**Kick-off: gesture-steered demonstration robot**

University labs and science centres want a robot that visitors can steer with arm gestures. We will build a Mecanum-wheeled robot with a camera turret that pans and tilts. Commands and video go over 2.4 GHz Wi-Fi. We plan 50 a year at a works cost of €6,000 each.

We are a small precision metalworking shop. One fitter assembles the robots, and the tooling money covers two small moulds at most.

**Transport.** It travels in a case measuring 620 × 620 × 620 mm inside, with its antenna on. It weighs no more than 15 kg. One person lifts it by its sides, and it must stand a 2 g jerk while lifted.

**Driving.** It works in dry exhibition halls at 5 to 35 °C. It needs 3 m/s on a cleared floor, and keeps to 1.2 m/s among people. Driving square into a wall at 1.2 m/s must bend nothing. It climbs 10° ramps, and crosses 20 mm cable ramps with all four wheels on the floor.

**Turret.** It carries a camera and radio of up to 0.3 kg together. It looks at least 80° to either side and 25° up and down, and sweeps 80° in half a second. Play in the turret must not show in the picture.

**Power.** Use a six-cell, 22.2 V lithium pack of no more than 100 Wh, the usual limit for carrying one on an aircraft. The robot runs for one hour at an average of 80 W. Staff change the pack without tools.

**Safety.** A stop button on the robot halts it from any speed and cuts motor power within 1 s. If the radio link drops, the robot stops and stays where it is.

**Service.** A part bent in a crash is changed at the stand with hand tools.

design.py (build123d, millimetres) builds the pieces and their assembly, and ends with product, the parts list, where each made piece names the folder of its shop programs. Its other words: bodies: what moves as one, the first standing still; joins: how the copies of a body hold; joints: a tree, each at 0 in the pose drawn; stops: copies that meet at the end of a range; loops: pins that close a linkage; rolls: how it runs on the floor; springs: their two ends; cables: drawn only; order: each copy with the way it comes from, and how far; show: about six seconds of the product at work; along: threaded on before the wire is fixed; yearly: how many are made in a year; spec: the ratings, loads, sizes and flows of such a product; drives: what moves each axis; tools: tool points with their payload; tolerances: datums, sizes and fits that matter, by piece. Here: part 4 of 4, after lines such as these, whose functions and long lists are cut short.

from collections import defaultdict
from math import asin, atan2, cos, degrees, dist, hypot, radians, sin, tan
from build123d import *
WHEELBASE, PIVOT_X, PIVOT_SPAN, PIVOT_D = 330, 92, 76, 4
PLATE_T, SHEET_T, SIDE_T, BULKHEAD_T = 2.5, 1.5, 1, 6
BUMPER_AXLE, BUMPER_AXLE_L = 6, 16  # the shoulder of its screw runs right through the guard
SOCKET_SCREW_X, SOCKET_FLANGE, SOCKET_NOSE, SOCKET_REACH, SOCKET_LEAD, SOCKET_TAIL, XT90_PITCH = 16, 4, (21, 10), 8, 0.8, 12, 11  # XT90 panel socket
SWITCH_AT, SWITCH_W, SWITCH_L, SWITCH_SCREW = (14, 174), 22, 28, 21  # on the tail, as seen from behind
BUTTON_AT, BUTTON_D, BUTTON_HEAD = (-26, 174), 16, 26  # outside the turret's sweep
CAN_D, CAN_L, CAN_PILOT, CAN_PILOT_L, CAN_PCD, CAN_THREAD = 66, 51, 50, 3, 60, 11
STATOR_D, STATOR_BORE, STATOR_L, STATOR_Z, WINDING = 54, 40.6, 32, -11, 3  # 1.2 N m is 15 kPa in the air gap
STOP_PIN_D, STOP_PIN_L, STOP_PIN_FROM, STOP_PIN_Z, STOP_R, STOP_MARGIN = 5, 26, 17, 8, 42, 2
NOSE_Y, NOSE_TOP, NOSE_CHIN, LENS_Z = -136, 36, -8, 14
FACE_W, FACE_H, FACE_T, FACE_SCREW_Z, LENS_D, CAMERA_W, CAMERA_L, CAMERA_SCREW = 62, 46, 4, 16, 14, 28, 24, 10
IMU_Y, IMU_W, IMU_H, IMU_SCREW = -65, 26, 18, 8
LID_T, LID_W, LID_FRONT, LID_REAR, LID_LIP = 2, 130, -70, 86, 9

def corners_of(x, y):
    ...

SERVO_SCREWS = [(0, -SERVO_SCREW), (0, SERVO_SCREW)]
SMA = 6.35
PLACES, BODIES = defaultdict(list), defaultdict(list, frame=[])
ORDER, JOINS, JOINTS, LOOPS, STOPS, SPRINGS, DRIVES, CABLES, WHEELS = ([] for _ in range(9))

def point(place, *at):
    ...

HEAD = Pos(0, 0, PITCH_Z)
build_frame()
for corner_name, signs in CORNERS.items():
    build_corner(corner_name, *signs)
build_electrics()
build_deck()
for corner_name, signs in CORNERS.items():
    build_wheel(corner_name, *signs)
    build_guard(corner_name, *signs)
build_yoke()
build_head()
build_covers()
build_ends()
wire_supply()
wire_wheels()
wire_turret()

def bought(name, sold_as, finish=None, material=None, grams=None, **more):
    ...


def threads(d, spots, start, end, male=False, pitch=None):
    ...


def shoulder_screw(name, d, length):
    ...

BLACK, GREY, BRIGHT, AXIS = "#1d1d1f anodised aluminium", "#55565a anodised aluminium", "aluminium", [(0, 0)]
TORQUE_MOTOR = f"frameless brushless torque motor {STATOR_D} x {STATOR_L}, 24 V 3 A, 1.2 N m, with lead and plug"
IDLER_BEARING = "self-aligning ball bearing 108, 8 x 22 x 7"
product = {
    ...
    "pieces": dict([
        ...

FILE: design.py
        bought("Lead clamp", "stand-off cable clamp with M4 stud, for 6.5 mm", "black plastic", "PA6", threads=threads(4, AXIS, 0, -BULKHEAD_T, True)),
        bought("Brake resistor", "brake resistor in an aluminium case, 2.2 ohm 50 W, 500 J a pulse", "#b08a2e anodised aluminium", "aluminium", 30),
        bought("Brake cut-out", "bimetal thermal cut-out in a spring clip, opens at 120 C, 24 V 15 A", "steel", "steel"),
        bought("Battery", "lithium-ion battery pack 6S, 22.2 V 4.5 Ah, 100 Wh, 20 C, with protection board and thermistor", "dark grey plastic", "ABS", 660),
        bought("Battery socket", "XT90 panel socket, 90 A", "yellow plastic", "PA6", 15, threads=threads(3, [(-SOCKET_SCREW_X, 0), (SOCKET_SCREW_X, 0)], 0, -4)),
        bought("Main switch", "rocker switch 24 V 10 A", "black plastic", "PA6", 20, threads=threads(3, [(0, -SWITCH_SCREW), (0, SWITCH_SCREW)], 0, -5)),
        bought("Cut-off button", "latching mushroom stop button 16 mm, 24 V 3 A, normally closed", "red plastic", "PA6", 12, threads=threads(BUTTON_D, AXIS, 0, -12, True, 1)),
        bought("Button nut", "panel nut M16x1", "steel", "brass", threads=threads(BUTTON_D, AXIS, 0, 3, False, 1)),
        bought("Gimbal stator", TORQUE_MOTOR, "copper", "steel", 255),
        bought("Gimbal rotor", TORQUE_MOTOR, "steel", "steel", 150),
        bought("Gimbal bearing outer ring", "BEARING 6805"),
        bought("Gimbal bearing inner ring", "BEARING 6805"),
        bought("Preload spring", "wave spring washer for a 37 mm bearing, 1.8 free, 60 N at 1 mm", "blackened steel", "spring steel", 1),  # drawn without its waves
        bought("Encoder ring", "magnetic encoder ring 29 x 40 x 3, absolute", "dark grey plastic", "PA6", 8),
        bought("Encoder reader", "absolute encoder read head, 14 bit, 5 V, with lead and plug", "black plastic", "PA6", 3),
        bought("Gimbal driver", "brushless motor driver 24 V 8 A, CAN, with encoder input", "black plastic", "aluminium", 30, threads=threads(3, SERVO_SCREWS, 0, 7)),
        bought("Stop pin", f"hardened dowel pin ISO 8734 {STOP_PIN_D} x {STOP_PIN_L}", "steel", "bearing steel 100Cr6"),
        bought("Stop buffer", "rubber buffer ring 8 x 18 x 6, 70 Shore A", "black rubber", "rubber"),
        bought("Idler bearing outer ring", IDLER_BEARING, "steel", "steel", 9),
        bought("Idler bearing inner ring", IDLER_BEARING, "steel", "steel", 5),
        bought("Camera", "USB camera module with lens, 5 V 1 W", "black plastic", "aluminium", 30, threads=threads(2, corners_of(CAMERA_SCREW, CAMERA_SCREW), 0, -6)),
        bought("Inertial sensor", "six-axis inertial sensor module, 5 V, serial", "aluminium", "aluminium", 22, threads=threads(3, [(0, -IMU_SCREW), (0, IMU_SCREW)], 0, -6)),
        bought("Radio", "Wi-Fi to serial and video radio module, 5 V 3 W", "blue plastic", "ABS", 60),
        bought("Antenna socket", "SMA bulkhead socket with coax lead", "brass", "brass", threads=threads(SMA, AXIS, 0, LID_T + 8, True, 0.706)),
        bought("Antenna nut", "SMA panel nut 1/4-36", "brass", "brass", threads=threads(SMA, AXIS, 0, 2, False, 0.706)),
        bought("Antenna", "rod antenna 2.4 GHz, SMA", "black plastic", "TPE", 12, threads=threads(SMA, AXIS, 0, 7, False, 0.706)),
        shoulder_screw("Long pivot screw", PIVOT_D, 60),
        shoulder_screw("Short pivot screw", PIVOT_D, 30),
        shoulder_screw("Guard roller screw", BUMPER_AXLE, BUMPER_AXLE_L),
        # Screws without a lock nut go in with medium thread lock, but for the thumb screws and those in the top box's inserts.
        bought("Roller screw", "ISO4762 M3x55", "steel"),
        bought("Wheel screw, thread lock", "ISO4762 M4x12"),
        bought("Motor screw, thread lock", "ISO4762 M4x25"),
        bought("Collar screw, thread lock", "ISO4762 M3x10"),
        bought("Thumb screw", "knurled thumb screw DIN 464 M4x10", "blackened steel", "steel", threads=threads(4, AXIS, 0, -10, True)),
        bought("Door nut", "CLINCH M4"),
        bought("Board standoff", "STANDOFF M3x10"),
        bought("Insert M3", "INSERT M3x5"),
        bought("Lock nut M3", "ISO10511 M3", "steel"),
        bought("Lock nut M4", "ISO10511 M4", "steel"),
        bought("Lock nut M5", "ISO7040 M5", "blackened steel"),
        bought("Washer M5", "ISO7089 M5", "blackened steel"),
        bought("Pivot washer", "large washer ISO 7093 M3, 3.2 x 9 x 0.8", "steel", "steel"),
        bought("Wide washer M3", "mudguard washer 3.2 x 12 x 1", "steel", "steel"),
        *[bought(name, "ISO7380 " + name.split()[-1], "blackened steel") for name in PLACES if name.startswith("Button screw")],
        *[bought(name, "ISO4762 " + name.split()[-1], "blackened steel") for name in PLACES if name.startswith("Cap screw")],
    ]),
    "bodies": BODIES,
    "joins": JOINS,
    "joints": JOINTS,
    "loops": LOOPS,
    "stops": STOPS,
    "springs": SPRINGS,
    "drives": DRIVES,
    "rolls": {"along": [0, -1, 0], "wheels": WHEELS},
    "tools": [{"on": "Camera-1", "at": point(HEAD, 0, NOSE_Y - FACE_T, LENS_Z), "payload_kg": 0.3}],
    "tolerances": {"Gimbal housing": {"features": [{"at": [0, STATOR_D / 2, 2 - CAN_L], "size": "H8"}]},  # the end shield's spigot slides into the housing's bore for the stator
                   "End shield": {"features": [{"at": [0, STATOR_D / 2 - 0.02, 1.5 - CAN_L], "size": "h8"}]}},
    "cables": CABLES,
    "order": ORDER,
    "show": [{"move": {"roll": 400, "yaw": 60}, "seconds": 1.5}, {"move": {"pitch": -25}, "seconds": 0.8},
             {"move": {"roll": 0, "yaw": -60, "pitch": 20}, "seconds": 2}, {"move": {"yaw": 0, "pitch": 0, "front left suspension": 12, "rear right suspension": 12}, "seconds": 1},
             {"move": {"front left suspension": 0, "rear right suspension": 0}, "seconds": 0.7}],
    "spec": {"grams": 12000, "volts": 22.2, "watts": 80, "run_hours": 1},
}
